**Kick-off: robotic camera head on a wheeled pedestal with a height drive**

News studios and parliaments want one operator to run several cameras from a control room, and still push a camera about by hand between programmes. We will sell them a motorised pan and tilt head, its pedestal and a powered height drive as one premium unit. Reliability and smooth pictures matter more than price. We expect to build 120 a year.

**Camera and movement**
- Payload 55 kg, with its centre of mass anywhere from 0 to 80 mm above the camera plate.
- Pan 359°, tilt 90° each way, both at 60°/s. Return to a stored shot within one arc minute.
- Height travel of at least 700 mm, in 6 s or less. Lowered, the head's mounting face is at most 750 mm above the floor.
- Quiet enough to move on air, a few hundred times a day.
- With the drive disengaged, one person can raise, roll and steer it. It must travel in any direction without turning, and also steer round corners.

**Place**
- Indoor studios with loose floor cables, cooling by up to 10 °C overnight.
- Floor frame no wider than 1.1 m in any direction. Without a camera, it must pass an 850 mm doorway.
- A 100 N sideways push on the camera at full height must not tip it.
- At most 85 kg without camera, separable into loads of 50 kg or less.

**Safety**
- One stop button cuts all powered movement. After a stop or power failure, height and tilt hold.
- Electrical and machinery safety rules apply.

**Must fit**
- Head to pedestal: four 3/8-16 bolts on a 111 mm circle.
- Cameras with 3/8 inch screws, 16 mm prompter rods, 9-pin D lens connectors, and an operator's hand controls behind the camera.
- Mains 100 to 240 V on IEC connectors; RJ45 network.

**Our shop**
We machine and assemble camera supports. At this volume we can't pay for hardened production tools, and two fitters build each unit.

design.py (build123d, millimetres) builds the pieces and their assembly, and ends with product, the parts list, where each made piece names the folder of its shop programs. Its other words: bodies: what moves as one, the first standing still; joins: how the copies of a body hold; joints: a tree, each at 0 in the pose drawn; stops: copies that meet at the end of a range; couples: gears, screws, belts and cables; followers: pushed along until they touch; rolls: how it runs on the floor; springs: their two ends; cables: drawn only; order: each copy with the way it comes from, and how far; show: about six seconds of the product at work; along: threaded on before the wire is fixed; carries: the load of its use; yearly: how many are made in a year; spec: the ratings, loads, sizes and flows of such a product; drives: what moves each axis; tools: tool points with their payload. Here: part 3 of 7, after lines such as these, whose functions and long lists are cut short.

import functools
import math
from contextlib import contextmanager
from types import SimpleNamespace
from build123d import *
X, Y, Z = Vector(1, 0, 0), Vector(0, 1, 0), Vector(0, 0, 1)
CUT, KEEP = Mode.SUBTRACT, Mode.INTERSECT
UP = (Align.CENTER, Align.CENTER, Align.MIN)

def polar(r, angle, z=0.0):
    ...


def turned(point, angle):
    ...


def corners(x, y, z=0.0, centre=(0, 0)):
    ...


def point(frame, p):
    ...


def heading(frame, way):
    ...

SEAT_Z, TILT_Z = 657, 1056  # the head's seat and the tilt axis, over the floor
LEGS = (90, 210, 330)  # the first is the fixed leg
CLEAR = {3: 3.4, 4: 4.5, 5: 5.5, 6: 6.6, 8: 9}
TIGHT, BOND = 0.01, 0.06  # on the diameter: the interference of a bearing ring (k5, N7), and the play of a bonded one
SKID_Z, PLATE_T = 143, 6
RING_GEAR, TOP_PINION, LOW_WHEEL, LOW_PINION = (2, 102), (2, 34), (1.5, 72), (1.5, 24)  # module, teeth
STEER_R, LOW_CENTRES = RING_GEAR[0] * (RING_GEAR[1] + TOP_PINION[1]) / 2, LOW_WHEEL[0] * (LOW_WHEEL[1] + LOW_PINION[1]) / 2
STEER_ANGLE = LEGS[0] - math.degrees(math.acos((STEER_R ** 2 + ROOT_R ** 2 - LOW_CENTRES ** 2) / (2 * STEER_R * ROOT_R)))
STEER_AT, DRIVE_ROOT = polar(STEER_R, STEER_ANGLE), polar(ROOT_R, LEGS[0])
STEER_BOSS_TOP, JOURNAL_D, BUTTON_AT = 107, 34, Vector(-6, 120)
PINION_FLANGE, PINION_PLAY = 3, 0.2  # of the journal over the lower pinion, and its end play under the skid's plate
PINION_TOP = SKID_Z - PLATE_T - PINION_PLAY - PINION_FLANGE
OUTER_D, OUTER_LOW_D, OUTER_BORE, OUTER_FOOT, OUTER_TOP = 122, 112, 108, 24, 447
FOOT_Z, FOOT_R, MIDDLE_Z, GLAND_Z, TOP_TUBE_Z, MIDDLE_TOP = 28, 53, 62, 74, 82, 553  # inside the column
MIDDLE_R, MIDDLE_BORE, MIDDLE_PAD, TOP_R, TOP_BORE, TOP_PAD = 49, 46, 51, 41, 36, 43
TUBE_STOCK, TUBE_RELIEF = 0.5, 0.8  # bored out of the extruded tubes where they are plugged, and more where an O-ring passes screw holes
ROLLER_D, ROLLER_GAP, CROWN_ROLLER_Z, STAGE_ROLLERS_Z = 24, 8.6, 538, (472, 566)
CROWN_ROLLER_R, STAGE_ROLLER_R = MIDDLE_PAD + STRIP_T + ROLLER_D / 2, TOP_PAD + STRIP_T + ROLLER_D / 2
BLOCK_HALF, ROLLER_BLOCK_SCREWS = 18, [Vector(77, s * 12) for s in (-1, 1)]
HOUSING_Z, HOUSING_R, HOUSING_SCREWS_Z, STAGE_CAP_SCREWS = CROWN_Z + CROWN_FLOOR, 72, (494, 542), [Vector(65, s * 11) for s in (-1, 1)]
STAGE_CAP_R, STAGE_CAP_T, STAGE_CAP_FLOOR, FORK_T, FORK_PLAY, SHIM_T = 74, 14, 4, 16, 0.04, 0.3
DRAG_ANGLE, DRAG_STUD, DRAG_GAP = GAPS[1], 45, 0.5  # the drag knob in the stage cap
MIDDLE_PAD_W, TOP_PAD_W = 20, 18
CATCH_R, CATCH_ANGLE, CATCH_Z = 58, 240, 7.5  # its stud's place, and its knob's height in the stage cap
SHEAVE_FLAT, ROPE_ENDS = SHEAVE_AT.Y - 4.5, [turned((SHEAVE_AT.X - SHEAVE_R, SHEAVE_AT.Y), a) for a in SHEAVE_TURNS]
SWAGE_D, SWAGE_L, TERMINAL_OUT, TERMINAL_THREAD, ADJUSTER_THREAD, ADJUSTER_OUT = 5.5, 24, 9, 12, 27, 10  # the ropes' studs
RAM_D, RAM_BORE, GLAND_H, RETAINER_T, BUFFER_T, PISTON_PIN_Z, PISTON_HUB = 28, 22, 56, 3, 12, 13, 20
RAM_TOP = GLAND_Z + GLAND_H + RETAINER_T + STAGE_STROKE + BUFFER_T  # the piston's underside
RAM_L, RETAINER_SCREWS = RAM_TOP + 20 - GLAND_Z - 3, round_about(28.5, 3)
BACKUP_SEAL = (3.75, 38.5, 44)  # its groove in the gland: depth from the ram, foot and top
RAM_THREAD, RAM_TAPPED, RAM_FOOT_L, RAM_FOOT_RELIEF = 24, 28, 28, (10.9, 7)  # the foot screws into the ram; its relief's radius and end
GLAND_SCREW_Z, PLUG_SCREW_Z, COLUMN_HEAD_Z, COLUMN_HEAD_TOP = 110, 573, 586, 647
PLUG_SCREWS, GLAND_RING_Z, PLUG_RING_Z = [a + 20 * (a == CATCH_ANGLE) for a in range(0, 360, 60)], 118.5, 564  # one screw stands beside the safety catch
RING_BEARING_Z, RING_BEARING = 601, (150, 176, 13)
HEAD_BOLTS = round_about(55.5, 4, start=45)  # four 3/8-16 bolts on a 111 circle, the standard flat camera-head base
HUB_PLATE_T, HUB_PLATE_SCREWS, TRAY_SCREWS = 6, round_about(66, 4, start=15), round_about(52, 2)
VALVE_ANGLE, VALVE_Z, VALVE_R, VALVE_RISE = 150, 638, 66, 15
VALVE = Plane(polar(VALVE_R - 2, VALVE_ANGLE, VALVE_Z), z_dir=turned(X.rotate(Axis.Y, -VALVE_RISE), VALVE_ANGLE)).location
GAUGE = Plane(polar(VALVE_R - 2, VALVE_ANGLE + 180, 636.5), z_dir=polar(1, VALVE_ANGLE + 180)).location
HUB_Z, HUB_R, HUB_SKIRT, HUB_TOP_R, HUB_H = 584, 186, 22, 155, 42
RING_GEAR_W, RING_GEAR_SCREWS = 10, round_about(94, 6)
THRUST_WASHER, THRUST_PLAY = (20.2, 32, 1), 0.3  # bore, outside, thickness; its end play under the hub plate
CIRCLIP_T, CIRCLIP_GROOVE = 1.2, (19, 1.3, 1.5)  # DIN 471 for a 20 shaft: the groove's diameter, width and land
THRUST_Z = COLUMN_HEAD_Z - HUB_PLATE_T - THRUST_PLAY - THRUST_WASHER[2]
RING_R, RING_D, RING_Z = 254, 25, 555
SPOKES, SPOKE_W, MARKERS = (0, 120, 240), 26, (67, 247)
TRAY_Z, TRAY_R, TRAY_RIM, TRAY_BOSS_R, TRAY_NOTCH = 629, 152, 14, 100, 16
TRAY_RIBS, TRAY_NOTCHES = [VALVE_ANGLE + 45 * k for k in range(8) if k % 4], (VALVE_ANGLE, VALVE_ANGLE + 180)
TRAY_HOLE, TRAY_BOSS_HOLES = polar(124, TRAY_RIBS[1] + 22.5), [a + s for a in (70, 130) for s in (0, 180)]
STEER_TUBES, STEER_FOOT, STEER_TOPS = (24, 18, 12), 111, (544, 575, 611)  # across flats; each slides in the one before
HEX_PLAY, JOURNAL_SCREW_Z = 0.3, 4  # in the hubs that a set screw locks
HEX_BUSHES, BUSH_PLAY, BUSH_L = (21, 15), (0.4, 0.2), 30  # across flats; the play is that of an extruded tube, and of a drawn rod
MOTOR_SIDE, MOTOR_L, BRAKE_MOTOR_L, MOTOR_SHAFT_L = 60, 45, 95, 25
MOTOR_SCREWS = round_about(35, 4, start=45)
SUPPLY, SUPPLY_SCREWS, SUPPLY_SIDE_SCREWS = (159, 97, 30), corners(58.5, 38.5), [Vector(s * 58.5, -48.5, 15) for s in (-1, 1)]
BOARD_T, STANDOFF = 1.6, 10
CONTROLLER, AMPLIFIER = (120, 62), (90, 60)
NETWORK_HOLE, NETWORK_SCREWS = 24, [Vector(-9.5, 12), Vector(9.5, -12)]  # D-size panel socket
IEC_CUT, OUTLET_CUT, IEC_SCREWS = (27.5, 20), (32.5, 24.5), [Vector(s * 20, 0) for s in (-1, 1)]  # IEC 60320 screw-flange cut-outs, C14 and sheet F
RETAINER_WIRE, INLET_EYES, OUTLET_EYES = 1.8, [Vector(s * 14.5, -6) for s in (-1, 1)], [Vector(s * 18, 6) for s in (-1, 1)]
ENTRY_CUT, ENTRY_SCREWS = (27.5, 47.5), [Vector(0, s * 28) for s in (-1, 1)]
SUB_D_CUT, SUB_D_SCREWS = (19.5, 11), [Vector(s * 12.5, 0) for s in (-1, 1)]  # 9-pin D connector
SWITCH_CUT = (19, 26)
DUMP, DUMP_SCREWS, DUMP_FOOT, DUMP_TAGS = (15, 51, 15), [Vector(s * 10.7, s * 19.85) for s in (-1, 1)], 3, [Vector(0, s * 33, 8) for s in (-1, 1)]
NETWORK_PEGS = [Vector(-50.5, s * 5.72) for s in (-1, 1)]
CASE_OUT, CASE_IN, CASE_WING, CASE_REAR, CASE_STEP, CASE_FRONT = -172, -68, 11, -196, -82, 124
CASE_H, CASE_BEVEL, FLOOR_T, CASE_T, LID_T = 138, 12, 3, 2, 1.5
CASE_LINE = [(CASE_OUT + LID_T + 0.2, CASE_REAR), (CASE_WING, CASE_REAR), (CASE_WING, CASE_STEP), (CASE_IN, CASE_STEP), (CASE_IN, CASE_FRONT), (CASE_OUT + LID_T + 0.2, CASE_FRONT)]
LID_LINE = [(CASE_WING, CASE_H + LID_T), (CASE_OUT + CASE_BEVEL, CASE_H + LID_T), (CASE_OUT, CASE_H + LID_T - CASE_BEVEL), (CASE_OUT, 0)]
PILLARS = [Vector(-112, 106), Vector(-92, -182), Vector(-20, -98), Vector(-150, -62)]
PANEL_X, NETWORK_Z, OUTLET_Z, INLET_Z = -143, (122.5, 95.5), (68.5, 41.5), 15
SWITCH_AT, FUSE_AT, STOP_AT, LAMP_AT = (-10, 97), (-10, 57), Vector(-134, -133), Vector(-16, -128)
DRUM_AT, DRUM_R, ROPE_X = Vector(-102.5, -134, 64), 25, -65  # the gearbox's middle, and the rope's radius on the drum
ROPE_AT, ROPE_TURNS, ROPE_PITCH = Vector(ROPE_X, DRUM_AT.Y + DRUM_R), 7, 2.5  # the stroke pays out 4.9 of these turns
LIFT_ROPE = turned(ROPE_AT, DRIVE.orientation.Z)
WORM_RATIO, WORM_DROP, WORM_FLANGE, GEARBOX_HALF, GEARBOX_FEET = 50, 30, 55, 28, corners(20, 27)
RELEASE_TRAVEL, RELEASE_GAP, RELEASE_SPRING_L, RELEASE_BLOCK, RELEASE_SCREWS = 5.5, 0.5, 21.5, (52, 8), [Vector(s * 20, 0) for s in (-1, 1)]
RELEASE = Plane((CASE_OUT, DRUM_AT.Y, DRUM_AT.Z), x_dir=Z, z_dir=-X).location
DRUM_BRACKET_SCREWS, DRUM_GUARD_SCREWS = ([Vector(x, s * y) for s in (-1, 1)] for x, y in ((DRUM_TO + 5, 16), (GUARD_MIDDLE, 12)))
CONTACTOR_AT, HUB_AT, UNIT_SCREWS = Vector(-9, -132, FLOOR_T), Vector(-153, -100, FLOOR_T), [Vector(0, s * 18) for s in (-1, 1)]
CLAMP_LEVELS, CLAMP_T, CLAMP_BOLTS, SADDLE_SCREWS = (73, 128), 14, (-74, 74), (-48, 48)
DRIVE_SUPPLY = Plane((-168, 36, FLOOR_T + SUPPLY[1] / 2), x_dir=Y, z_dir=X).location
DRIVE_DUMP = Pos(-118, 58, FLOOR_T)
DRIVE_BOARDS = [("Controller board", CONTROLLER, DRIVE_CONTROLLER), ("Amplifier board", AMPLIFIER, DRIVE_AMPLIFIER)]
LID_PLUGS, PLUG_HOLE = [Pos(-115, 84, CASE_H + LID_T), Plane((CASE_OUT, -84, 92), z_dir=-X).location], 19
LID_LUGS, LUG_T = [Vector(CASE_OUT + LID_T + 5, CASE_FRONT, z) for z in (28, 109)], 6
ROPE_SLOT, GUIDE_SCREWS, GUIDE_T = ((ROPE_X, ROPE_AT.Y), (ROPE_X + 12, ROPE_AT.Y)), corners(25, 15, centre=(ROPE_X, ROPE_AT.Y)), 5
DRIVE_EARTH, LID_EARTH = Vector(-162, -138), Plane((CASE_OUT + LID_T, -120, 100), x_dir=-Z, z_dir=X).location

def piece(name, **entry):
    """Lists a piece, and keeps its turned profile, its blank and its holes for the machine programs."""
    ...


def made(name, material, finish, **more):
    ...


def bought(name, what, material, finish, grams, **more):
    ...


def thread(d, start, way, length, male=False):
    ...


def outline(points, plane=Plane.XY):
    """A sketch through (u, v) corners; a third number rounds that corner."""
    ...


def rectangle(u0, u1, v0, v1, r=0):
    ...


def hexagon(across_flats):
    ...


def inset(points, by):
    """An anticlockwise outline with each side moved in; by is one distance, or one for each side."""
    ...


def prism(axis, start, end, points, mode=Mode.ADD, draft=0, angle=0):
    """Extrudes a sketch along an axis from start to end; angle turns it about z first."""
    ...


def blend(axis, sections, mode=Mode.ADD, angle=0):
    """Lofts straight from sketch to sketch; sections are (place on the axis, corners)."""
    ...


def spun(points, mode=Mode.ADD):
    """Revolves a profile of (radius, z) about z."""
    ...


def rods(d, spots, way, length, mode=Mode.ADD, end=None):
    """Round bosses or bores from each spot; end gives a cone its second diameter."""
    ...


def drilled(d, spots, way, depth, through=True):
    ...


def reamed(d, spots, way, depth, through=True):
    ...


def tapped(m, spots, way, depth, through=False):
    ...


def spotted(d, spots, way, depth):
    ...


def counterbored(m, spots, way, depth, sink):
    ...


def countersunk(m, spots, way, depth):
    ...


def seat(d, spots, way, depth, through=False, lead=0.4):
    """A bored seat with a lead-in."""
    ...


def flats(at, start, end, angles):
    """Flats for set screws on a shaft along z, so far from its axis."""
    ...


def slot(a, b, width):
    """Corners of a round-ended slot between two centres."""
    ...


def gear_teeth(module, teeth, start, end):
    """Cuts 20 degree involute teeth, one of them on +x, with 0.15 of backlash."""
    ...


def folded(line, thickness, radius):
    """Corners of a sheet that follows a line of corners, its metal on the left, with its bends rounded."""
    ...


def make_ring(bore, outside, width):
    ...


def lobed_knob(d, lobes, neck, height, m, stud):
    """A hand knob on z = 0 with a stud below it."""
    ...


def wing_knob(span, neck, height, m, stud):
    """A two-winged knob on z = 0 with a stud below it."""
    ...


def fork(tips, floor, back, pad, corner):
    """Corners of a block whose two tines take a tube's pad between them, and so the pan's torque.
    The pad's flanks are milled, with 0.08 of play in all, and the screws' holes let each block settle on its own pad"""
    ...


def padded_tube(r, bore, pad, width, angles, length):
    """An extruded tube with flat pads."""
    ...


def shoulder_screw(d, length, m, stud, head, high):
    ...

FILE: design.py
@made("Ram", "stainless steel 304", "bright steel", threads=[thread(RAM_THREAD, (0, 0, 0), Z, RAM_TAPPED)])
def make_ram():
    with BuildPart() as ram:
        Cylinder(RAM_D / 2, RAM_L, align=UP)
        Hole(RAM_BORE / 2)
        reamed(6, [(0, RAM_D / 2, RAM_TOP + PISTON_PIN_Z - GLAND_Z - 3)], -Y, RAM_D)
        tapped(RAM_THREAD, [(0, 0, 0)], Z, RAM_TAPPED)
    return ram.part


@made("Ram foot", "stainless steel 303", "bright steel", threads=[thread(RAM_THREAD, (0, 0, RAM_FOOT_L), -Z, RAM_FOOT_L - RAM_FOOT_RELIEF[1], True)])
def make_ram_foot():
    """Shuts the ram, and holds it down when the column runs into the buffer"""
    r, (neck, start) = RAM_THREAD / 2, RAM_FOOT_RELIEF
    with BuildPart() as plug:
        spun([(0, 0), (RAM_D / 2 - 1.5, 0), (RAM_D / 2 - 0.1, 2.5), (RAM_D / 2 - 0.1, 3), (neck, 3), (neck, start), (r, start), (r, RAM_FOOT_L - 1.2), (r - 1.2, RAM_FOOT_L), (0, RAM_FOOT_L)])
        tapped(8, [(0, 0, 0)], Z, 18)
    return plug.part


@made("Ram stop", "aluminium 6061-T6", "aluminium")
def make_ram_stop():
    """A piston, pinned on the ram and open to its inside. The gas under it leaves by one small hole, which holds a runaway column to 1 m/s"""
    r, bore, hub = TOP_BORE - TUBE_STOCK - 0.3, RAM_D / 2 + 0.03, PISTON_HUB + 0.5
    with BuildPart() as stop:
        spun([(bore, 0.5), (bore + 0.5, 0), (r, 0), (r, 1.5), (r - 1.2, 1.5), (r - 1.2, 6.6), (r, 6.6), (r, 8), (hub, 8), (hub, 23), (RAM_BORE / 2, 23), (RAM_BORE / 2, 20), (bore, 20)])
        drilled(4.5, [(28, 0, 0)], Z, 8)
        reamed(6, [(0, hub, PISTON_PIN_Z)], -Y, 2 * hub)
    return stop.part


@bought("Piston band", "PTFE guide band 68 x 71 x 5, split", "PTFE", "white plastic", 3, flexible=True)
def make_piston_band():
    return make_ring(2 * (TOP_BORE - TUBE_STOCK) - 3, 2 * (TOP_BORE - TUBE_STOCK) - 0.06, 5)


@bought("Ram buffer", f"buffer ring 28 x 45 x {BUFFER_T}, polyurethane rubber, 90 Shore A", "rubber", "black rubber", 14)
def make_ram_buffer():
    """Ends the stroke of a column that rises by itself, as when the camera is taken off without the safety catch"""
    return make_ring(RAM_D + 0.2, 45, BUFFER_T)


@made("Stage roller housing", "aluminium 6061-T6", "black anodised")
def make_stage_roller_housing():
    """It holds a lower roller, and carries a guide fork with an upper one."""
    high, face, z = MIDDLE_TOP - HOUSING_Z, MIDDLE_PAD + SHIM_T, STAGE_ROLLERS_Z[0] - HOUSING_Z
    with BuildPart() as housing:
        prism("z", 0, high, rectangle(face, HOUSING_R, -BLOCK_HALF, BLOCK_HALF))
        prism("x", MIDDLE_PAD, STAGE_ROLLER_R + ROLLER_D / 2 + 1, slot((0, -5), (0, z + 12), ROLLER_GAP), CUT)
        reamed(8, [(STAGE_ROLLER_R, BLOCK_HALF, z)], -Y, 2 * BLOCK_HALF)
        counterbored(4, [(HOUSING_R, 0, z - HOUSING_Z) for z in HOUSING_SCREWS_Z], -X, HOUSING_R - face, 5.5)
        tapped(5, [p + Z * high for p in STAGE_CAP_SCREWS], -Z, 12)
    return housing.part


@made("Roller shim", "stainless spring steel 301", "bright steel")
def make_roller_shim():
    """One at each screw of a roller housing. Its thickness is chosen, from none to 0.6, so that the lower roller bears on its strip"""
    with BuildPart() as shim:
        prism("z", 0, SHIM_T, rectangle(-9, 9, -MIDDLE_PAD_W / 2, MIDDLE_PAD_W / 2, 1))
        rods(CLEAR[4], [(0, 0, 0)], Z, SHIM_T, CUT)
    return shim.part


@made("Guide fork", "phosphor bronze", "black paint")
def make_guide_fork():
    """About the column's axis, in the stage cap. It is pushed in until its roller bears on the strip, and then screwed down."""
    with BuildPart() as guide:
        prism("z", 0, FORK_T, fork(TOP_R - 0.4, TOP_PAD + 2.1, HOUSING_R + 0.5, TOP_PAD_W, 2.1))
        prism("z", 0, FORK_T, rectangle(TOP_R, STAGE_ROLLER_R + ROLLER_D / 2 + 1.2, -ROLLER_GAP / 2, ROLLER_GAP / 2, 2.1), CUT)
        reamed(8, [(STAGE_ROLLER_R, BLOCK_HALF, STAGE_ROLLERS_Z[1] - MIDDLE_TOP - STAGE_CAP_FLOOR)], -Y, 2 * BLOCK_HALF)
        counterbored(5, [p + Z * FORK_T for p in STAGE_CAP_SCREWS], -Z, FORK_T, 5.5)
    return guide.part


@made("Stage cap", "aluminium 6061-T6", "black anodised")
def make_stage_cap():
    with BuildPart() as cap:
        Cylinder(STAGE_CAP_R, STAGE_CAP_T, align=UP)
        prism("z", 0, STAGE_CAP_T, slot((60, 0), (STEER_R, 0), 40), angle=STEER_ANGLE)
        fillet(cap.edges().filter_by(Axis.Z).filter_by(lambda e: abs(math.hypot(e.center().X, e.center().Y) - STAGE_CAP_R) < 0.01 and e.center().Y > 1), 10)
        Hole(MIDDLE_BORE + 0.5)
        for a in LEGS:
            prism("z", STAGE_CAP_FLOOR, STAGE_CAP_T, rectangle(30, 82, -BLOCK_HALF - 0.3, BLOCK_HALF + 0.3, 8.2), CUT, angle=a)
            prism("z", 0, STAGE_CAP_FLOOR, slot((TOP_R, 0), (STAGE_ROLLER_R + 7, 0), ROLLER_GAP + 0.4), CUT, angle=a)
        seat(26, [STEER_AT + Z * STAGE_CAP_T], -Z, STAGE_CAP_T, True)
        drilled(CLEAR[5], [turned(p, a) + Z * STAGE_CAP_FLOOR for a in LEGS for p in STAGE_CAP_SCREWS], -Z, STAGE_CAP_FLOOR)
        drilled(14.5, [polar(CATCH_R, CATCH_ANGLE, STAGE_CAP_T)], -Z, STAGE_CAP_T)
        tapped(8, [polar(STAGE_CAP_R, CATCH_ANGLE, CATCH_Z)], polar(-1, CATCH_ANGLE), 10.5, True)
        tapped(8, [polar(STAGE_CAP_R, DRAG_ANGLE, STAGE_CAP_T / 2)], polar(-1, DRAG_ANGLE), STAGE_CAP_R - MIDDLE_BORE, True)
    return cap.part


@bought("Drag knob", "fluted knob 25, stud M8 x 45 with a nylon tip and a locking patch", "PA6", "black plastic", 24, threads=[thread(8, (0, 0, 0), -Z, DRAG_STUD, True)])
def make_drag_knob():
    """Its tip bears on the top tube: it sets the drag of a column that is worked by hand and, tightened, clamps it. It stands free while the winch works."""
    return lobed_knob(25, 6, 16, 18, 8, DRAG_STUD)


@bought("Safety catch knob", "wing knob 28, stud M8 x 16, 8.8, with a nylon locking patch", "PA6", "black plastic", 18, threads=[thread(8, (0, 0, 0), -Z, 16, True)])
def make_safety_catch_knob():
    """Three turns in, its tip stands over the stud's head and holds the unloaded column down."""
    return wing_knob(26, 13, 18, 8, 16)


@bought("Safety catch stud", "shoulder screw 8 x 30, M6, 12.9", "alloy steel", "blackened steel", 19, threads=[thread(6, (0, 0, 0), -Z, 11, True)])
def make_safety_catch_stud():
    return shoulder_screw(8, 30, 6, 11, 13, 5.5)


# ---------------------------------------------------------------- top stage
@made("Top tube", "aluminium 6063-T6", "black hard anodised")
def make_top_tube():
    """It is the gas tank too."""
    with BuildPart() as tube:
        add(padded_tube(TOP_R, TOP_BORE - TUBE_STOCK, TOP_PAD, TOP_PAD_W, LEGS, COLUMN_HEAD_Z - TOP_TUBE_Z))
        for end, screw, way, deep in ((TOP_TUBE_Z, GLAND_SCREW_Z, Z, GLAND_Z + GLAND_H - TOP_TUBE_Z + 1), (COLUMN_HEAD_Z, PLUG_SCREW_Z, -Z, 30)):  # wider as far as the holes, so that they can't cut the O-ring
            mouth, relief = Z * (end - TOP_TUBE_Z), abs(screw - end) + 4
            seat(2 * (TOP_BORE + TUBE_RELIEF), [mouth], way, relief)
            seat(2 * TOP_BORE, [mouth + way * relief], way, deep - relief, lead=0.6)
        for a in PLUG_SCREWS:
            drilled(6.1, [polar(TOP_R, a, z - TOP_TUBE_Z) for z in (GLAND_SCREW_Z, PLUG_SCREW_Z)], polar(-1, a), 5.2)
    return tube.part


def o_ring_groove(z):
    """Profile corners, going up, of a groove for a 2.5 cord in a plug of the top tube."""
    r = TOP_BORE - 0.1
    return [(r, z - 1.7), (TOP_BORE - 2, z - 1.7), (TOP_BORE - 2, z + 1.7), (r, z + 1.7)]


@made("Gland", "aluminium 6061-T6", "hard anodised")
def make_gland():
    """Closes the top tube round the ram"""
    shoulder, r, bore = TOP_TUBE_Z - GLAND_Z, TOP_BORE - 0.1, RAM_D / 2 + 0.08
    seal, pilot, step = RAM_D / 2 + 5, r + TUBE_RELIEF, GLAND_SCREW_Z - GLAND_Z + 3.7
    backup, (low, high) = RAM_D / 2 + BACKUP_SEAL[0], BACKUP_SEAL[1:]
    with BuildPart() as gland:
        spun([(bore + 1, 0), (TOP_PAD, 0), (TOP_PAD, shoulder), (pilot, shoulder), (pilot, step), (r, step + TUBE_RELIEF), *o_ring_groove(GLAND_RING_Z - GLAND_Z), (r, GLAND_H - 2), (r - 1, GLAND_H),
              (seal + 0.5, GLAND_H), (seal, GLAND_H - 0.5), (seal, GLAND_H - 7.5), (bore, GLAND_H - 7.5),
              (bore, high), (backup, high), (backup, low), (bore, low), (bore, 1)])
        drilled(SWAGE_D + 0.5, ROPE_ENDS, Z, SWAGE_L - TERMINAL_OUT + 0.5, False)
        tapped(5, [p + Z * (SWAGE_L - TERMINAL_OUT + 0.5) for p in ROPE_ENDS], Z, TERMINAL_THREAD + 1)
        tapped(3, [p + Z * GLAND_H for p in RETAINER_SCREWS], -Z, 6.5)
        for a in PLUG_SCREWS:
            tapped(6, [polar(pilot, a, GLAND_SCREW_Z - GLAND_Z)], polar(-1, a), 9.3)
    return gland.part


@made("Seal retainer", "aluminium 6061-T6", "aluminium")
def make_seal_retainer():
    """Closes the rod seal's groove, and meets the buffer"""
    with BuildPart() as plate:
        add(make_ring(RAM_D + 1, 68, RETAINER_T))
        countersunk(3, [p + Z * RETAINER_T for p in RETAINER_SCREWS], -Z, RETAINER_T)
    return plate.part


@bought("Rod seal", "rod seal 28 x 38 x 7, NBR U-cup, 160 bar", "rubber NBR", "black rubber", 4)
def make_rod_seal():
    with BuildPart() as seal:
        spun([(RAM_D / 2 + r, z) for r, z in ((0.2, 0), (4.8, 0), (5.4, 6.3), (4, 7), (2.5, 3.5), (1, 7), (-0.4, 6.3))])
    return seal.part


@bought("Backup seal", "rod seal 28 x 35.5 x 5, NBR U-cup, 160 bar", "rubber NBR", "black rubber", 2, flexible=True)
def make_backup_seal():
    """It holds the gas if the rod seal over it leaks. It is narrow enough to be folded into a closed groove"""
    with BuildPart() as seal:
        spun([(RAM_D / 2 + r, z) for r, z in ((0.2, 0), (3.55, 0), (4.05, 4.5), (3, 5), (1.9, 2.5), (0.75, 5), (-0.3, 4.5))])
    return seal.part


@piece("O-ring", bought="ORING 67x2.5", material="rubber NBR")
def make_o_ring():
    with BuildPart() as ring:
        Torus(34.75, 1.25)
    return ring.part


def swage_stud(shoulder, length):
    """Its barrel, which grips ten rope diameters, ends at shoulder; the thread goes on from there."""
    with BuildPart() as stud:
        spun([(0, shoulder - SWAGE_L), (SWAGE_D / 2, shoulder - SWAGE_L), (SWAGE_D / 2, shoulder), (2.5, shoulder), (2.5, shoulder + length), (0, shoulder + length)])
        flats(2.25, shoulder - SWAGE_L, shoulder - SWAGE_L + 6, (0, 180))
    return stud.part


@bought("Rope terminal", "swage stud M5 x 12, barrel 5.5 x 24, for 2.4 mm wire rope, full strength", "stainless steel", "steel", 6,
        threads=[thread(5, (0, 0, SWAGE_L - TERMINAL_OUT), Z, TERMINAL_THREAD, True)])
def make_rope_terminal():
    """Screwed with thread locker into the gland, which swallows enough of its barrel to clear the sheave."""
    return swage_stud(SWAGE_L - TERMINAL_OUT, TERMINAL_THREAD)


@bought("Rope adjuster", "swage stud M5 x 27, barrel 5.5 x 24, for 2.4 mm wire rope, full strength", "stainless steel", "steel", 8,
        threads=[thread(5, (0, 0, ADJUSTER_OUT), -Z, ADJUSTER_THREAD, True)])
def make_rope_adjuster():
    """It hangs on two nuts in the crown's open top. With the column raised and loaded they are set, by 4 either way, until both ropes pull alike."""
    return swage_stud(ADJUSTER_OUT - ADJUSTER_THREAD, ADJUSTER_THREAD)


@made("Column head", "aluminium 6061-T6", "black anodised")
def make_column_head():
    """Plugs the top tube and carries the steering bearing and the tray."""
    r, top, ring = TOP_BORE - 0.1, COLUMN_HEAD_TOP - COLUMN_HEAD_Z, RING_BEARING_Z - COLUMN_HEAD_Z
    journal, pilot, step = (RING_BEARING[0] - BOND) / 2, r + TUBE_RELIEF, PLUG_SCREW_Z - COLUMN_HEAD_Z - 3.7
    with BuildPart() as head:
        spun([(0, top - 5), (22, top - 5), (22, -29), (r - 1, -29), (r, -27), *o_ring_groove(PLUG_RING_Z - COLUMN_HEAD_Z), (r, step - TUBE_RELIEF), (pilot, step), (pilot, 0), (journal + 4, 0), (journal + 4, ring), (journal, ring),
              (journal, ring + 12.5), (journal - 0.5, ring + 13), (VALVE_R, ring + 13), (VALVE_R, top - 1), (VALVE_R - 1, top), (0, top)])
        drilled(10.5, [p + Z * top for p in HEAD_BOLTS], -Z, top)
        tapped(5, [p + Z * top for p in TRAY_SCREWS], -Z, 12)
        tapped(5, HUB_PLATE_SCREWS, Z, 12)
        for a in PLUG_SCREWS:
            tapped(6, [polar(pilot, a, PLUG_SCREW_Z - COLUMN_HEAD_Z)], polar(-1, a), 9.3)
        tapped(6, [polar(CATCH_R, CATCH_ANGLE)], Z, 12.5)
        for port in (VALVE, GAUGE):
            mouth, inward = port.position - Z * COLUMN_HEAD_Z, heading(port, -Z)
            spotted(12, [mouth - inward * 4], inward, 4)
            tapped(8, [mouth], inward, 11)
            drilled(4.2, [mouth], inward, 45)
    return head.part


@bought("Fill valve", "long tank valve M8 with cap, bonded seal and 50 bar relief", "brass", "black nickel", 20, threads=[thread(8, (0, 0, 0), -Z, 8, True)])
def make_fill_valve():
    """It rises through a notch in the tray, so that its cap stands free for fingers and a chuck."""
    with BuildPart() as valve:
        spun([(0, -8), (4, -8), (4, 0), (5, 0), (5, 8), (3.8, 8), (3.8, 44), (5, 44), (5, 54, 1), (0, 54)])
    return valve.part


@bought("Pressure gauge", "back-entry pressure gauge 23, 0 to 60 bar, M8 with bonded seal", "brass", "black nickel", 18, threads=[thread(8, (0, 0, 0), -Z, 6, True)])
def make_pressure_gauge():
    """Under the tray's boss; it is read through the second notch"""
    with BuildPart() as gauge:
        spun([(0, -6), (4, -6), (4, 0), (5.5, 0), (5.5, 5), (11.5, 5), (11.5, 18), (10.3, 18), (10.3, 17.2), (0, 17.2)])
    return gauge.part


@made("Hub plate", "aluminium 6061-T6", "black paint")
def make_hub_plate():
    """It takes the lift rope, and shuts the steering gears in."""
    with BuildPart() as plate:
        rods(2 * HUB_R - 16, [(0, 0, 0)], -Z, HUB_PLATE_T)
        rods(2 * MIDDLE_BORE, [(0, 0, 0)], -Z, HUB_PLATE_T, CUT)
        rods(10, HEAD_BOLTS, -Z, HUB_PLATE_T, CUT)
        rods(CLEAR[5], HUB_PLATE_SCREWS, -Z, HUB_PLATE_T, CUT)
        rods(CLEAR[8], [polar(CATCH_R, CATCH_ANGLE)], -Z, HUB_PLATE_T, CUT)
        seat(32 - TIGHT, [STEER_AT], -Z, HUB_PLATE_T - 1.5)
        drilled(25, [STEER_AT], -Z, HUB_PLATE_T)
        tapped(6, [LIFT_ROPE], -Z, HUB_PLATE_T, True)
    return plate.part


RING_BEARING_NAME = "thin section bearing 150 x 176 x 13, four-point, sealed"


@bought("Steering bearing inner ring", RING_BEARING_NAME, "bearing steel", "steel", 210)
def make_steering_bearing_inner_ring():
    return make_ring(RING_BEARING[0], 162.9, RING_BEARING[2])


@bought("Steering bearing outer ring", RING_BEARING_NAME, "bearing steel", "steel", 240)
def make_steering_bearing_outer_ring():
    return make_ring(163, RING_BEARING[1], RING_BEARING[2])


@functools.cache
def hub_skin():
    with BuildPart() as skin:
        spun([(0, 0), (HUB_R, 0), (HUB_R - 0.6, HUB_SKIRT, 3), (HUB_TOP_R, HUB_H, 3), (0, HUB_H)])
    return skin.part


@made("Steering hub", "aluminium A356", "black paint")
def make_steering_hub():
    ring = RING_BEARING_Z - HUB_Z
    with BuildPart() as hub:
        add(hub_skin())
        spun([(0, -1), (HUB_R - 4.5, -1), (HUB_R - 5, HUB_SKIRT - 2.5, 3), (HUB_TOP_R - 2, HUB_H - 4.5, 3), (100, HUB_H - 4.5, 3), (99.5, ring),
              (84, ring), (84, ring + 17), (92, ring + 19), (92, HUB_H + 1), (0, HUB_H + 1)], CUT)
        seat(RING_BEARING[1] + BOND, [(0, 0, ring)], Z, RING_BEARING[2])
        tapped(4, [p + Z * ring for p in RING_GEAR_SCREWS], Z, 9)
    return hub.part


@made("Steering ring gear", "acetal (POM)", "white plastic")
def make_steering_ring_gear():
    tip = RING_GEAR[0] * (RING_GEAR[1] / 2 + 1)
    with BuildPart() as gear:
        spun([(84, 0), (tip, 0), (tip, RING_GEAR_W), (84, RING_GEAR_W)])
        countersunk(4, RING_GEAR_SCREWS, Z, RING_GEAR_W)
        gear_teeth(*RING_GEAR, 0, RING_GEAR_W)
    return gear.part

@made("Top steering pinion", "aluminium 7075-T6", "hard anodised")
def make_top_steering_pinion():
    """Its stub goes through bearing and hub plate, and ends in a circlip's groove"""
    tip = TOP_PINION[0] * (TOP_PINION[1] / 2 + 1)
    stub, floor, upper = 9.98, CIRCLIP_GROOVE[0] / 2, THRUST_Z - RING_BEARING_Z + RING_GEAR_W
    lower = upper - CIRCLIP_GROOVE[1]
    end = lower - CIRCLIP_GROOVE[2]
    with BuildPart() as pinion:
        spun([(5.8, end), (stub - 0.5, end), (stub, end + 0.5), (stub, lower), (floor, lower), (floor, upper), (stub, upper), (stub, -10), (10 + TIGHT / 2, -9.5),
              (10 + TIGHT / 2, -2.5), (11.5, -2.5), (11.5, 0), (tip, 0), (tip, RING_GEAR_W), (13, RING_GEAR_W), (13, 20), (5.8, 20)])
        tapped(5, [(0, 13, 15)], -Y, 8, True)
        prism("z", end, 20, hexagon(STEER_TUBES[2] + HEX_PLAY), CUT)
        gear_teeth(*TOP_PINION, 0, RING_GEAR_W)
    return pinion.part


@bought("Thrust washer", "acetal thrust washer 20.2 x 32 x 1", "acetal (POM)", "white plastic", 0.7)
def make_thrust_washer():
    """Under the hub plate, it keeps the pinion down when the steering rod drags in a sinking column"""
    return make_ring(*THRUST_WASHER)


@bought("Circlip", "external circlip DIN 471 20 x 1.2", "spring steel", "blackened steel", 1.3, flexible=True)
def make_circlip():
    bore = CIRCLIP_GROOVE[0] / 2
    with BuildPart() as clip:
        rods(2 * bore + 4, [(-0.6, 0, 0)], Z, CIRCLIP_T)
        prism("z", 0, CIRCLIP_T, rectangle(bore - 1, bore + 4, -5.5, 5.5, 2))
        Hole(bore)
        prism("z", 0, CIRCLIP_T, rectangle(0, bore + 5, -1, 1), CUT)
        rods(2, [(bore + 1.8, s * 3.2, 0) for s in (-1, 1)], Z, CIRCLIP_T, CUT)
    return clip.part


@made("Spoke", "aluminium 6061-T6", "black paint")
def make_spoke():
    """About the ring's centre line; its tongue lies on the hub's cone."""
    low, top = HUB_Z - RING_Z, HUB_Z + HUB_H - RING_Z
    knee = (HUB_R - 0.5 - RING_R, low + HUB_SKIRT + 0.1, 3.1)
    with BuildPart() as spoke:
        prism("y", -SPOKE_W / 2, SPOKE_W / 2, [(HUB_TOP_R + 4 - RING_R, top - 2.5), knee, (HUB_R + 0.05 - RING_R, low + 6), (-3, -10), (2, 8), (HUB_TOP_R + 5.5 - RING_R, top - 0.5)])
        rods(RING_D + 0.7, [(0, -SPOKE_W / 2, 0)], Y, SPOKE_W, CUT)
    return spoke.part


@made("Steering ring", "aluminium 6063-T6", "black paint")
def make_steering_ring():
    with BuildPart() as ring:
        Torus(RING_R, RING_D / 2)
        Torus(RING_R, RING_D / 2 - 2, mode=CUT)
    return ring.part


@bought("Ring marker", "red vinyl grip band 32 wide", "rubber", "#d8453a rubber", 4, flexible=True)
def make_ring_marker():
    with BuildPart() as band:
        with BuildSketch(Plane.XZ):
            with Locations((RING_R, 0)):
                Circle(RING_D / 2 + 1.5)
                Circle(RING_D / 2, mode=CUT)
        revolve(axis=Axis.Z, revolution_arc=7)
    return band.part


@functools.cache
def tray_skin():
    top = SEAT_Z - TRAY_Z
    with BuildPart() as skin:
        spun([(0, 0), (TRAY_R, 0), (TRAY_R - 0.4, TRAY_RIM, 1.5), (TRAY_R - 4.4, TRAY_RIM, 1.5), (TRAY_R - 5, 4.5, 2), (TRAY_BOSS_R + 0.7, 4.5, 2), (TRAY_BOSS_R, top - 3, 2), (78, top - 3), (77, top), (0, top)])
        for a, y in [(a, 0) for a in TRAY_RIBS] + [(a, s * (TRAY_NOTCH + 2)) for a in TRAY_NOTCHES for s in (-1, 1)]:
            blend("z", [(z, rectangle(95, end, y - half, y + half)) for z, end, half in ((4, TRAY_R - 3, 3), (TRAY_RIM - 2, TRAY_R - 4, 2.7), (top - 5, 103, 2.3))], angle=a)
        for a in TRAY_NOTCHES:
            prism("z", 0, top, rectangle(TRAY_BOSS_R + 2, TRAY_R + 9, -TRAY_NOTCH, TRAY_NOTCH), CUT, draft=-1.5, angle=a)
        rods(34, [TRAY_HOLE], Z, 4.5, CUT, end=34.4)
    return skin.part


@made("Weight tray", "aluminium A356", "black paint")
def make_weight_tray():
    top, under = SEAT_Z - TRAY_Z, COLUMN_HEAD_TOP - TRAY_Z
    with BuildPart() as tray:
        add(tray_skin())
        spun([(0, -1), (TRAY_BOSS_R - 4.5, -1), (TRAY_BOSS_R - 5, top - 7.5, 3), (70, top - 7.5), (68, under), (40, under), (40, top + 1), (0, top + 1)], CUT)
        for a in TRAY_NOTCHES:
            prism("z", 4.5, top, rectangle(80, 110, -11, 11, 4), CUT, angle=a)
        drilled(10.5, [p + Z * top for p in HEAD_BOLTS], -Z, top - under)
        countersunk(5, [p + Z * top for p in TRAY_SCREWS], -Z, top - under)
        for a in TRAY_BOSS_HOLES:
            drilled(4, [polar(TRAY_BOSS_R + 0.5, a, 16)], polar(-1, a), 6)
    return tray.part


@bought("Head bolt", "hexagon bolt 3/8-16 x 3 1/2", "alloy steel", "blackened steel", 55, threads=[thread(9.525, (0, 0, -63), -Z, 25.9, True)])
def make_head_bolt():
    with BuildPart() as bolt:
        prism("z", 0, 6, hexagon(14.3))
        rods(9.525, [(0, 0, 0)], -Z, 88.9)
    return bolt.part


# ---------------------------------------------------------------- telescopic steering shaft
def steering_length(k):
    with BuildPart() as tube:
        prism("z", 0, STEER_TOPS[k] - STEER_FOOT, hexagon(STEER_TUBES[k]))
        if k < 2:
            prism("z", 0, STEER_TOPS[k] - STEER_FOOT, hexagon(HEX_BUSHES[k] + 0.2), CUT)
    return tube.part


@made("Outer steering tube", "aluminium 6063-T6", "black anodised")
def make_outer_steering_tube():
    return steering_length(0)


@made("Middle steering tube", "aluminium 6063-T6", "black anodised")
def make_middle_steering_tube():
    return steering_length(1)


@made("Steering rod", "stainless steel 303", "blackened steel")
def make_steering_rod():
    return steering_length(2)


def steering_bush(k):
    """Bonded flush into the mouth of tube k, centred by the length that slides in it."""
    with BuildPart() as bush:
        prism("z", -BUSH_L, 0, hexagon(HEX_BUSHES[k]))
        drilled(STEER_TUBES[k + 1] - 0.5, [(0, 0, 0)], -Z, BUSH_L)
        prism("z", -BUSH_L, 0, hexagon(STEER_TUBES[k + 1] + BUSH_PLAY[k]), CUT)
    return bush.part


@made("Outer steering bush", "phosphor bronze", "bronze")
def make_outer_steering_bush():
    return steering_bush(0)


@made("Middle steering bush", "phosphor bronze", "bronze")
def make_middle_steering_bush():
    return steering_bush(1)


def journal(d, size, flange):
    """Turns in a bore of d, 14 long; flange is its profile above the bore."""
    with BuildPart() as sleeve:
        spun([(size / 2 - 0.2, -14), (d / 2 - 0.6, -14), (d / 2 - 0.06, -13.4), (d / 2 - 0.06, 0), *flange, (size / 2 - 0.2, flange[-1][1])])
        tapped(4, [(0, flange[0][0], JOURNAL_SCREW_Z)], -Y, flange[0][0] - size / 2 + 1, True)
        prism("z", -14, flange[-1][1], hexagon(size + HEX_PLAY), CUT)
    return sleeve.part


@made("Skid journal", "acetal (POM)", "black plastic")
def make_skid_journal():
    return journal(JOURNAL_D, STEER_TUBES[0], [(21, 0), (21, 11), (20, 12)])


@made("Pinion journal", "acetal (POM)", "black plastic")
def make_pinion_journal():
    """Carries the outer tube in the skid's plate, right beside the lower pinion. Its flange lies between these two, and keeps the tube down"""
    bore, r, top = STEER_TUBES[0] / 2 - 0.2, JOURNAL_D / 2 - 0.06, SKID_Z - PINION_TOP
    with BuildPart() as sleeve:
        spun([(bore, 0), (20, 0), (20, PINION_FLANGE), (r, PINION_FLANGE), (r, top - 0.6), (r - 0.6, top), (bore, top)])
        prism("z", 0, top, hexagon(STEER_TUBES[0] + HEX_PLAY), CUT)
    return sleeve.part


@made("Crown journal", "acetal (POM)", "black plastic")
def make_crown_journal():
    return journal(JOURNAL_D, STEER_TUBES[0], [(27, 0), (27, 7.5), (17, 20)])


@made("Stage journal", "acetal (POM)", "black plastic")
def make_stage_journal():
    return journal(26, STEER_TUBES[1], [(16, 0), (16, 7.5), (15.5, 8)])


@made("Steering collar", "acetal (POM)", "black plastic")
def make_steering_collar():
    with BuildPart() as collar:
        spun([(STEER_TUBES[1] / 2 - 0.2, -8), (15.5, -8), (16, -7.5), (16, 0), (STEER_TUBES[1] / 2 - 0.2, 0)])
        tapped(4, [(0, 16, -JOURNAL_SCREW_Z)], -Y, 8, True)
        prism("z", -8, 0, hexagon(STEER_TUBES[1] + HEX_PLAY), CUT)
    return collar.part


# ---------------------------------------------------------------- motors, supplies, boards and panel parts
SERVO = "brushless servo motor 24 V 100 W, 0.32 N m, 3000 rpm, 60 frame, with encoder"
BRAKE_SERVO = "brushless servo motor 24 V 200 W, 0.64 N m, 3000 rpm, 60 frame, with encoder and 24 V power-off brake"
MOTOR_THREADS = [thread(4, p, -Z, 8) for p in MOTOR_SCREWS]


def motor_case(length, ears=False):
    """Its face is tapped, or has four ears."""
    half = MOTOR_SIDE / 2
    with BuildPart() as case:
        prism("z", -length, 0, rectangle(-half, half, -half, half, 4))
        Cylinder(15, 2, align=UP)
        prism("z", 4 - length, 18 - length, rectangle(-11, 11, half - 1, half + 5, 1))  # keyed socket for its leads
        rods(8.1, [(0, 0, 2)], -Z, 22, CUT)
        rods(CLEAR[4] if ears else 4, MOTOR_SCREWS, -Z, 8, CUT)
        if ears:
            rods(15, [p * 1.08 - Z * 8 for p in MOTOR_SCREWS], -Z, length, CUT)
    return case.part


def motor_shaft():
    with BuildPart() as shaft:
        rods(8, [(0, 0, -19.95)], Z, MOTOR_SHAFT_L + 19.95)
        prism("z", 4, MOTOR_SHAFT_L, rectangle(3.5, 5, -4, 4), CUT)
    return shaft.part


@bought("Servo motor", SERVO, "steel and aluminium", "black paint", 615, threads=MOTOR_THREADS)
def make_servo_motor():
    return motor_case(MOTOR_L)


@bought("Servo motor shaft", SERVO, "steel", "steel", 17)
def make_servo_motor_shaft():
    return motor_shaft()


@bought("Height motor", BRAKE_SERVO, "steel and aluminium", "black paint", 1300)
def make_height_motor():
    return motor_case(BRAKE_MOTOR_L, True)


@bought("Height motor shaft", BRAKE_SERVO, "steel", "steel", 17)
def make_height_motor_shaft():
    return motor_shaft()


@bought("Power supply", "enclosed power supply 24 V 300 W, 12.5 A and 18 A for 5 s, 100 to 240 V", "aluminium", "aluminium", 560,
        threads=[thread(3, p, Z, 4) for p in SUPPLY_SCREWS] + [thread(3, p, Y, 4) for p in SUPPLY_SIDE_SCREWS])
def make_power_supply():
    x, y, z = SUPPLY[0] / 2, SUPPLY[1] / 2, SUPPLY[2]
    with BuildPart() as supply:
        Box(*SUPPLY, align=UP)
        prism("z", 14, z, rectangle(x - 14, x, 2 - y, y), CUT)  # terminal strip
        for k in range(-4, 4):
            prism("z", z - 1, z, slot((k * 14, -34), (k * 14, 34), 5), CUT)
        rods(3, SUPPLY_SCREWS, Z, 4, CUT)
        rods(3, SUPPLY_SIDE_SCREWS, Y, 4, CUT)
    return supply.part


@bought("Dump resistor", "aluminium-housed resistor 10 ohm 50 W", "aluminium", "gold anodised", 30)
def make_dump_resistor():
    """It burns what a driven motor gives back: up to 48 W and 210 J in a rise with the camera off."""
    with BuildPart() as resistor:
        Box(*DUMP, align=UP)
        for p, tag in zip(DUMP_SCREWS, DUMP_TAGS):
            prism("z", 0, DUMP_FOOT, slot((0, p.Y), (p.X, p.Y), 8.6))
            prism("z", tag.Z - 1, tag.Z, slot((0, 0), (0, tag.Y), 4))
        rods(3.2, DUMP_SCREWS, Z, DUMP_FOOT, CUT)
    return resistor.part


def board_holes(size):
    return corners(size[0] / 2 - 4, size[1] / 2 - 4)


def bare_board(size):
    with BuildPart() as board:
        Box(*size, BOARD_T, align=UP)
        rods(3.2, board_holes(size), Z, BOARD_T, CUT)
    return board.part


@made("Controller board", "FR4", "green")
def make_controller_board():
    with BuildPart() as board:
        add(bare_board(CONTROLLER))
        rods(3.25, NETWORK_PEGS, Z, BOARD_T, CUT)
    return board.part


@made("Amplifier board", "FR4", "green")
def make_amplifier_board():
    return bare_board(AMPLIFIER)


@piece("Standoff", bought=f"STANDOFF M3x{STANDOFF}")
def make_standoff():
    return make_ring(3, 4.2, STANDOFF)


def cut_out(size, r=0, less=0):
    return rectangle(less - size[0] / 2, size[0] / 2 - less, less - size[1] / 2, size[1] / 2 - less, r)


@bought("Network socket", "RJ45 panel socket, D-size flange, latching", "zinc", "nickel", 22)
def make_network_socket():
    with BuildPart() as socket:
        prism("z", 0, 2, cut_out((26, 30.6), 3.5))
        rods(NETWORK_HOLE - 0.4, [(0, 0, 4)], -Z, 30)
        rods(20, [(0, 0, 4)], -Z, 12, CUT)
        prism("z", -8, -20, cut_out((12, 9)), CUT)
        rods(3.2, NETWORK_SCREWS, Z, 2, CUT)
    return socket.part


def iec_flange(inlet):
    """An outlet's insert stands in a channel that takes the plug's shroud."""
    face, cut = [(-12, -8), (12, -8), (12, 3), (7, 8), (-7, 8), (-12, 3)], IEC_CUT if inlet else OUTLET_CUT
    x, y = cut[0] / 2 + 0.5, cut[1] / 2 + 1
    with BuildPart() as body:
        prism("z", 0, 3, [(-25, -3, 2), (-x, -y, 2), (x, -y, 2), (25, -3, 2), (25, 3, 2), (x, y, 2), (-x, y, 2), (-25, 3, 2)])
        prism("z", -22, 0, cut_out(cut, 2, 0.2))
        if inlet:
            prism("z", 3, -14, face, CUT)
        else:
            prism("z", 3, -15, cut_out((30.5, 22.5), 3), CUT)
            prism("z", -15, 3, inset(face, 0.3))
        for x, y in ((-7, -2), (7, -2), (0, 2)):
            prism("z", -14, 0 if inlet else 3, rectangle(x - 1, x + 1, y - 2, y + 2), Mode.ADD if inlet else CUT)
        rods(3.2, IEC_SCREWS, Z, 3, CUT)
        rods(RETAINER_WIRE, [p + Z for p in (INLET_EYES if inlet else OUTLET_EYES)], Z, 2, CUT)
    return body.part


INLET, OUTLET = "mains inlet IEC C14, 250 V 10 A, screw flange, with plug retainer", "mains outlet IEC 60320 sheet F, 250 V 10 A, screw flange, with plug retainer"


@bought("Mains inlet", INLET, "PA6", "black plastic", 14)
def make_mains_inlet():
    return iec_flange(True)


@bought("Mains outlet", OUTLET, "PA6", "black plastic", 16)
def make_mains_outlet():
    return iec_flange(False)


def retainer(ends, reach):
    left, right = ends
    with BuildPart() as wire:
        with BuildLine() as path:
            FilletPolyline(left + Z, left + Z * 8, (left.X, reach, 10), (right.X, reach, 10), right + Z * 8, right + Z, radius=3)
        with BuildSketch(Plane(left + Z)):
            Circle(RETAINER_WIRE / 2)
        sweep(path=path.wire())
    return wire.part


@bought("Inlet retainer", INLET, "stainless steel", "bright steel", 2)
def make_inlet_retainer():
    return retainer(INLET_EYES, -44)


@bought("Outlet retainer", OUTLET, "stainless steel", "bright steel", 2)
def make_outlet_retainer():
    return retainer(OUTLET_EYES, 30)


@bought("Power entry", "mains inlet IEC C14 with two-pole switch and T6.3 A fuse, 250 V, screw flange", "PA6", "black plastic", 35)
def make_power_entry():
    with BuildPart() as entry:
        prism("z", 0, 2.5, cut_out((30, 63), 5))
        prism("z", -28, 0, cut_out(ENTRY_CUT, 3, 0.2))
        prism("z", 2.5, -14, [(-12, -22), (12, -22), (12, -11), (7, -6), (-7, -6), (-12, -11)], CUT)
        for x, y in ((-7, -16), (7, -16), (0, -12)):
            prism("z", -14, 0, rectangle(x - 1, x + 1, y - 2, y + 2))
        prism("z", 2.5, 3.5, rectangle(-11, 11, -4, 4, 1))  # fuse drawer
        prism("y", 8, 21, [(-9, 2), (9, 2), (9, 7), (0, 4.5), (-9, 4)])  # rocker
        rods(3.2, ENTRY_SCREWS, Z, 2.5, CUT)
    return entry.part


@bought("Lens socket", "D connector, 9 pins, female, solder cups", "steel", "nickel", 6)
def make_lens_socket():
    with BuildPart() as socket:
        prism("z", 0, 0.8, cut_out((31, 12.5), 1.5))
        prism("z", 0.8, 6.5, [(-7, -4, 2), (7, -4, 2), (8.4, 4, 2), (-8.4, 4, 2)])
        prism("z", -10, 0, cut_out(SUB_D_CUT, 3, 0.2))
        rods(1.2, [(x * 2.77, 1.4, 6.5) for x in range(-2, 3)] + [((x + 0.5) * 2.77, -1.4, 6.5) for x in range(-2, 2)], -Z, 4, CUT)
        rods(3.2, SUB_D_SCREWS, Z, 0.8, CUT)
    return socket.part


@bought("Mains switch", "lit rocker switch, two poles, 250 V 10 A, snap-in", "PA6", "#1fae86 plastic", 10)
def make_mains_switch():
    with BuildPart() as switch:
        prism("z", 0, 2, cut_out((22, 29), 1.5))
        prism("x", -8, 8, [(-11, 2), (11, 2), (11, 7), (0, 4.5), (-11, 4)])
        prism("z", -20, 0, cut_out(SWITCH_CUT, 0, 0.2))
        for s in (-1, 1):  # catches on their springy arms
            prism("x", -3, 3, [(s * 12, -2.05), (s * 13.5, -2.05), (s * 12.8, -8), (s * 12, -8)])
            prism("x", -4, 4, rectangle(s * 10.5, s * 11.8, -17, -0.5), CUT)
    return switch.part


def fine(d, start, way, length, male=False):
    return {**thread(6, start, way, length, male), "d": d}


@bought("Fuse holder", "panel fuse holder M12 x 1 with fuse 5 x 20, T6.3 A 250 V", "PA6", "black plastic", 8, threads=[fine(12, (0, 0, 0), -Z, 10, True)])
def make_fuse_holder():
    with BuildPart() as holder:
        spun([(0, -30), (5, -30), (5, -10), (6, -10), (6, 0), (8, 0), (8, 3), (6.5, 3), (6.5, 10, 1), (0, 10)])
        prism("z", 8.5, 10, cut_out((1.5, 14)), CUT)
    return holder.part


@bought("Pilot lamp", "pilot lamp M12 x 1, amber LED, 24 V 20 mA", "PC", "#f2a818 plastic", 5, threads=[fine(12, (0, 0, 0), -Z, 10, True)])
def make_pilot_lamp():
    with BuildPart() as lamp:
        spun([(0, -22), (5, -22), (5, -10), (6, -10), (6, 0), (7.5, 0), (7.5, 4.5, 3.5), (0, 4.5)])
    return lamp.part


@bought("Stop button", "emergency stop button M16 x 1, mushroom 32, twist release, 2 NC, 250 V 10 A", "PA6", "#d8281e plastic", 22, threads=[fine(16, (0, 0, 0), -Z, 12, True)])
def make_stop_button():
    with BuildPart() as button:
        spun([(0, -30), (7, -30), (7, -12), (8, -12), (8, 0), (11.5, 0), (11.5, 10), (16, 10), (16, 22, 3), (0, 23)])
    return button.part


@bought("Stop collar", "yellow collar 52 for a 16 mm stop button", "PC", "#e2d41c plastic", 3)
def make_stop_collar():
    return make_ring(16.2, 52, 1)


@bought("Contactor", "contactor, 3 NO 250 V 16 A (24 V DC 16 A), 24 V coil, with tabs", "PA6", "grey plastic", 95, threads=[thread(3, p, Z, 7) for p in UNIT_SCREWS])
def make_contactor():
    with BuildPart() as case:
        prism("z", 0, 37, rectangle(-16, 16, -24, 24, 2))
        rods(3, UNIT_SCREWS, Z, 7, CUT)
    return case.part


NETWORK_PORTS = (-16, 0, 16)


@bought("Network switch", "Ethernet switch, 3 ports, 100 Mbit, 24 V 1 W", "steel", "grey paint", 60, threads=[thread(3, p, Z, 7) for p in UNIT_SCREWS])
def make_network_switch():
    with BuildPart() as case:
        prism("z", 0, 20, rectangle(-15, 15, -25, 25, 2))
        for y in NETWORK_PORTS:
            prism("z", 10, 20, rectangle(-1, 8, y - 6, y + 6), CUT)
        rods(3, UNIT_SCREWS, Z, 7, CUT)
    return case.part


def panel_nut(d, across_flats):
    with BuildPart() as nut:
        prism("z", 0, 3, hexagon(across_flats))
        Hole(d / 2)
    return nut.part


@bought("Panel nut M12", "panel nut M12 x 1", "brass", "nickel", 2, threads=[fine(12, (0, 0, 0), Z, 3)])
def make_panel_nut_m12():
    return panel_nut(12, 15)


@bought("Panel nut M16", "panel nut M16 x 1", "brass", "nickel", 3, threads=[fine(16, (0, 0, 0), Z, 3)])
def make_panel_nut_m16():
    return panel_nut(16, 19)


@bought("Earth tag", "ring terminal M4, 1.5 mm2", "copper", "tin", 1)
def make_earth_tag():
    with BuildPart() as tag:
        prism("z", 0, 0.8, slot((0, 0), (6, 0), 8))
        rods(3.4, [(7, 0, 1.8)], X, 8)
        rods(4.3, [(0, 0, 0)], Z, 1, CUT)
    return tag.part


@bought("Washer M8", "washer 8.4 x 24 x 2, DIN 9021", "steel", "blackened steel", 6)
def make_washer_m8():
    return make_ring(8.4, 24, 2)


# ---------------------------------------------------------------- height drive
def on_rear(x, z):
    return Plane((x, CASE_REAR, z), x_dir=X, z_dir=-Y).location


def window(place, size, depth, r=0):
    extrude(place * outline(cut_out(size, r)), depth, dir=heading(place, -Z), mode=CUT)


def case_room():
    """The inside of the lid, seen along the case."""
    return [(CASE_WING + 1, -1), (CASE_WING + 1, CASE_H), (CASE_OUT + CASE_BEVEL + 1.2, CASE_H), (CASE_OUT + LID_T, CASE_H - CASE_BEVEL + 0.3), (CASE_OUT + LID_T, -1)]


@made("Drive case", "steel DC01", "black paint")
def make_drive_case():
    with BuildPart() as case:
        prism("z", 0, CASE_H, folded(CASE_LINE, CASE_T, CASE_T))
        prism("y", CASE_REAR - 1, CASE_FRONT + 1, case_room(), KEEP)
        rods(NETWORK_HOLE, [on_rear(PANEL_X, z).position for z in NETWORK_Z], Y, CASE_T, CUT)
        for z in (*OUTLET_Z, INLET_Z):
            window(on_rear(PANEL_X, z), IEC_CUT if z == INLET_Z else OUTLET_CUT, CASE_T, 1.5)
        window(on_rear(*SWITCH_AT), SWITCH_CUT, CASE_T)
        rods(12.2, [on_rear(*FUSE_AT).position], Y, CASE_T, CUT)
        rods(CLEAR[6], [(CASE_IN, y, z) for y in SADDLE_SCREWS for z in CLAMP_LEVELS], -X, CASE_T, CUT)
        rods(CLEAR[4], LID_LUGS, -Y, CASE_T, CUT)
        drilled(3.2, [point(on_rear(PANEL_X, z) * Rot(0, 0, 90), p) for z in NETWORK_Z for p in NETWORK_SCREWS], Y, CASE_T)
        drilled(3.2, [point(on_rear(PANEL_X, z), p) for z in (*OUTLET_Z, INLET_Z) for p in IEC_SCREWS], Y, CASE_T)
        drilled(4.2, [point(place, p) for name, size, place in DRIVE_BOARDS for p in board_holes(size)], -X, CASE_T)
    return case.part


@made("Drive floor", "steel DC01", "black paint")
def make_drive_floor():
    gearbox = Vector(DRUM_AT.X, DRUM_AT.Y)
    with BuildPart() as floor:
        prism("z", 0, FLOOR_T, [(*p, r) for p, r in zip(inset(CASE_LINE, [CASE_T] * 5 + [0]), (0, 2, 2, 4, 2, 0))])
        rods(CLEAR[4], [*PILLARS, DRIVE_EARTH], Z, FLOOR_T, CUT)
        rods(CLEAR[5], [gearbox + p for p in GEARBOX_FEET + DRUM_BRACKET_SCREWS + DRUM_GUARD_SCREWS], Z, FLOOR_T, CUT)
        rods(CLEAR[3], [at + p for at in (CONTACTOR_AT, HUB_AT) for p in UNIT_SCREWS], -Z, FLOOR_T, CUT)
        rods(CLEAR[3], [point(DRIVE_SUPPLY, p) for p in SUPPLY_SIDE_SCREWS], -Z, FLOOR_T, CUT)
        for y in range(-10, 110, 12):  # vents
            prism("z", 0, FLOOR_T, slot((-128 if y < 20 else -97, y), (-77, y), 5), CUT)
        tapped(3, [point(DRIVE_DUMP, p) for p in DUMP_SCREWS], -Z, FLOOR_T, True)
    return floor.part


@made("Drive lid", "steel DC01", "black paint")
def make_drive_lid():
    top = Z * CASE_H
    with BuildPart() as lid:
        prism("y", CASE_REAR, CASE_FRONT, folded(LID_LINE, LID_T, LID_T))
        prism("z", 0, CASE_H + LID_T, rectangle(CASE_IN, CASE_WING + 9, CASE_STEP, CASE_FRONT + 9, 2), CUT)
        rods(16.2, [STOP_AT + top], Z, LID_T, CUT)
        rods(12.2, [LAMP_AT + top], Z, LID_T, CUT)
        prism("z", CASE_H, CASE_H + LID_T, slot(*ROPE_SLOT, 13), CUT)
        rods(CLEAR[3], [p + top for p in GUIDE_SCREWS], Z, LID_T, CUT)
        for place in LID_PLUGS:
            rods(PLUG_HOLE, [place.position], heading(place, -Z), LID_T, CUT)
        rods(CLEAR[4], [p + top for p in PILLARS], Z, LID_T, CUT)
        rods(12, [RELEASE.position], X, LID_T, CUT)
        rods(CLEAR[4], [point(RELEASE, p) for p in RELEASE_SCREWS], X, LID_T, CUT)
        rods(CLEAR[4], [LID_EARTH.position], -X, LID_T, CUT)
    return lid.part


@made("Lid lug", "mild steel S235", "black paint")
def make_lid_lug():
    """Ties the lid's side to the case's front"""
    with BuildPart() as lug:
        prism("z", 0, LUG_T, [(-5, -8), (6, -8, 3), (6, 8, 3), (-5, 8)])
        tapped(4, [Z * LUG_T], -Z, LUG_T, True)
    return lug.part


@made("Rope guide", "acetal (POM)", "black plastic")
def make_rope_guide():
    """Under the lid, it keeps the rope off the sheet's edge. The rope runs along its slot, and the anchor passes through"""
    with BuildPart() as guide:
        prism("z", -GUIDE_T, 0, rectangle(ROPE_X - 30, ROPE_X + 30, ROPE_AT.Y - 20, ROPE_AT.Y + 20, 4))
        prism("z", -GUIDE_T, 0, slot(*ROPE_SLOT, 10), CUT)
        tapped(3, GUIDE_SCREWS, -Z, GUIDE_T, True)
    return guide.part


@bought("Blanking plug", "rubber blind grommet for a 19 mm hole in 1.5 mm sheet", "rubber", "black rubber", 2)
def make_blanking_plug():
    r = PLUG_HOLE / 2
    with BuildPart() as plug:
        spun([(0, 1), (r + 1.5, 1), (r + 2.5, 0), (r, 0), (r, -LID_T), (r + 0.6, -LID_T), (r - 0.5, -3.5), (r - 1.5, -3.5), (r - 1.5, -0.5), (0, -0.5)])
    return plug.part


@bought("Pillar", "hexagon standoff M4 x 135, female-female", "aluminium", "aluminium", 15, threads=[thread(4, (0, 0, 0), Z, 12), thread(4, (0, 0, CASE_H - FLOOR_T), -Z, 12)])
def make_pillar():
    with BuildPart() as pillar:
        prism("z", 0, CASE_H - FLOOR_T, hexagon(8))
        rods(4, [(0, 0, 0), (0, 0, CASE_H - FLOOR_T - 12)], Z, 12, CUT)
    return pillar.part


@made("Clamp saddle", "aluminium 6061-T6", "black anodised")
def make_clamp_saddle():
    half = [(CASE_IN, 56), (-44, 56, 8), (-18, 81, 3), (-1, 81)]
    with BuildPart() as saddle:
        prism("z", -CLAMP_T / 2, CLAMP_T / 2, half + [(x, -y, *r) for x, y, *r in half[::-1]])
        Hole(OUTER_D / 2 - 0.03)
        tapped(6, [(CASE_IN, y, 0) for y in SADDLE_SCREWS], X, 12)
        tapped(6, [(-1, y, 0) for y in CLAMP_BOLTS], -X, 12)
    return saddle.part


@made("Clamp cap", "aluminium 6061-T6", "black anodised")
def make_clamp_cap():
    with BuildPart() as cap:
        Cylinder(OUTER_D / 2 + 7, CLAMP_T)
        prism("z", -CLAMP_T, CLAMP_T, rectangle(-80, 1, -80, 80), CUT)
        prism("z", -CLAMP_T / 2, CLAMP_T / 2, rectangle(1, 11, -81, 81, 1))
        Hole(OUTER_D / 2 - 0.03)
        drilled(CLEAR[6], [(11, y, 0) for y in CLAMP_BOLTS], -X, 10)
    return cap.part


GEARBOX = "worm gearbox 030, 50 to 1, 20 N m running and 40 at peak, hollow output 14"
GEARBOX_FOOT, SLEEVE_HALF = FLOOR_T - DRUM_AT.Z, GEARBOX_HALF + 1
GEARBOX_POSTS, GEARBOX_EARS = [Vector(-GEARBOX_HALF, 0, p.X) for p in RELEASE_SCREWS], [Vector(p.X, WORM_FLANGE, p.Y - WORM_DROP) for p in MOTOR_SCREWS]


@bought("Worm gearbox", GEARBOX, "aluminium", "grey paint", 850,
        threads=[thread(5, p + Z * GEARBOX_FOOT, Z, 11) for p in GEARBOX_FEET] + [thread(4, p, X, 8) for p in GEARBOX_POSTS] + [thread(4, p, -Y, 8) for p in GEARBOX_EARS])
def make_worm_gearbox():
    with BuildPart() as case:
        prism("x", -GEARBOX_HALF, GEARBOX_HALF, [(-38, GEARBOX_FOOT), (38, GEARBOX_FOOT), (38, 38, 28), (-38, 38, 28)])
        rods(38, [(0, 30, -WORM_DROP)], Y, WORM_FLANGE - 30)
        prism("y", WORM_FLANGE - 8, WORM_FLANGE, rectangle(-30, 30, -30 - WORM_DROP, 30 - WORM_DROP, 4))
        rods(25.1, [(-GEARBOX_HALF, 0, 0)], X, 2 * GEARBOX_HALF, CUT)
        rods(48, [(-8.05, 0, 0)], X, 16.1, CUT)
        rods(12.1, [(0, -26, -WORM_DROP)], Y, 90, CUT)
        rods(14.4, [(0, -6, -WORM_DROP)], Y, 12, CUT)
        rods(30.05, [(0, WORM_FLANGE, -WORM_DROP)], -Y, 3, CUT)
        rods(4, GEARBOX_EARS, -Y, 8, CUT)
        rods(4, GEARBOX_POSTS, X, 8, CUT)
        rods(5, [p + Z * GEARBOX_FOOT for p in GEARBOX_FEET], Z, 11, CUT)
    return case.part
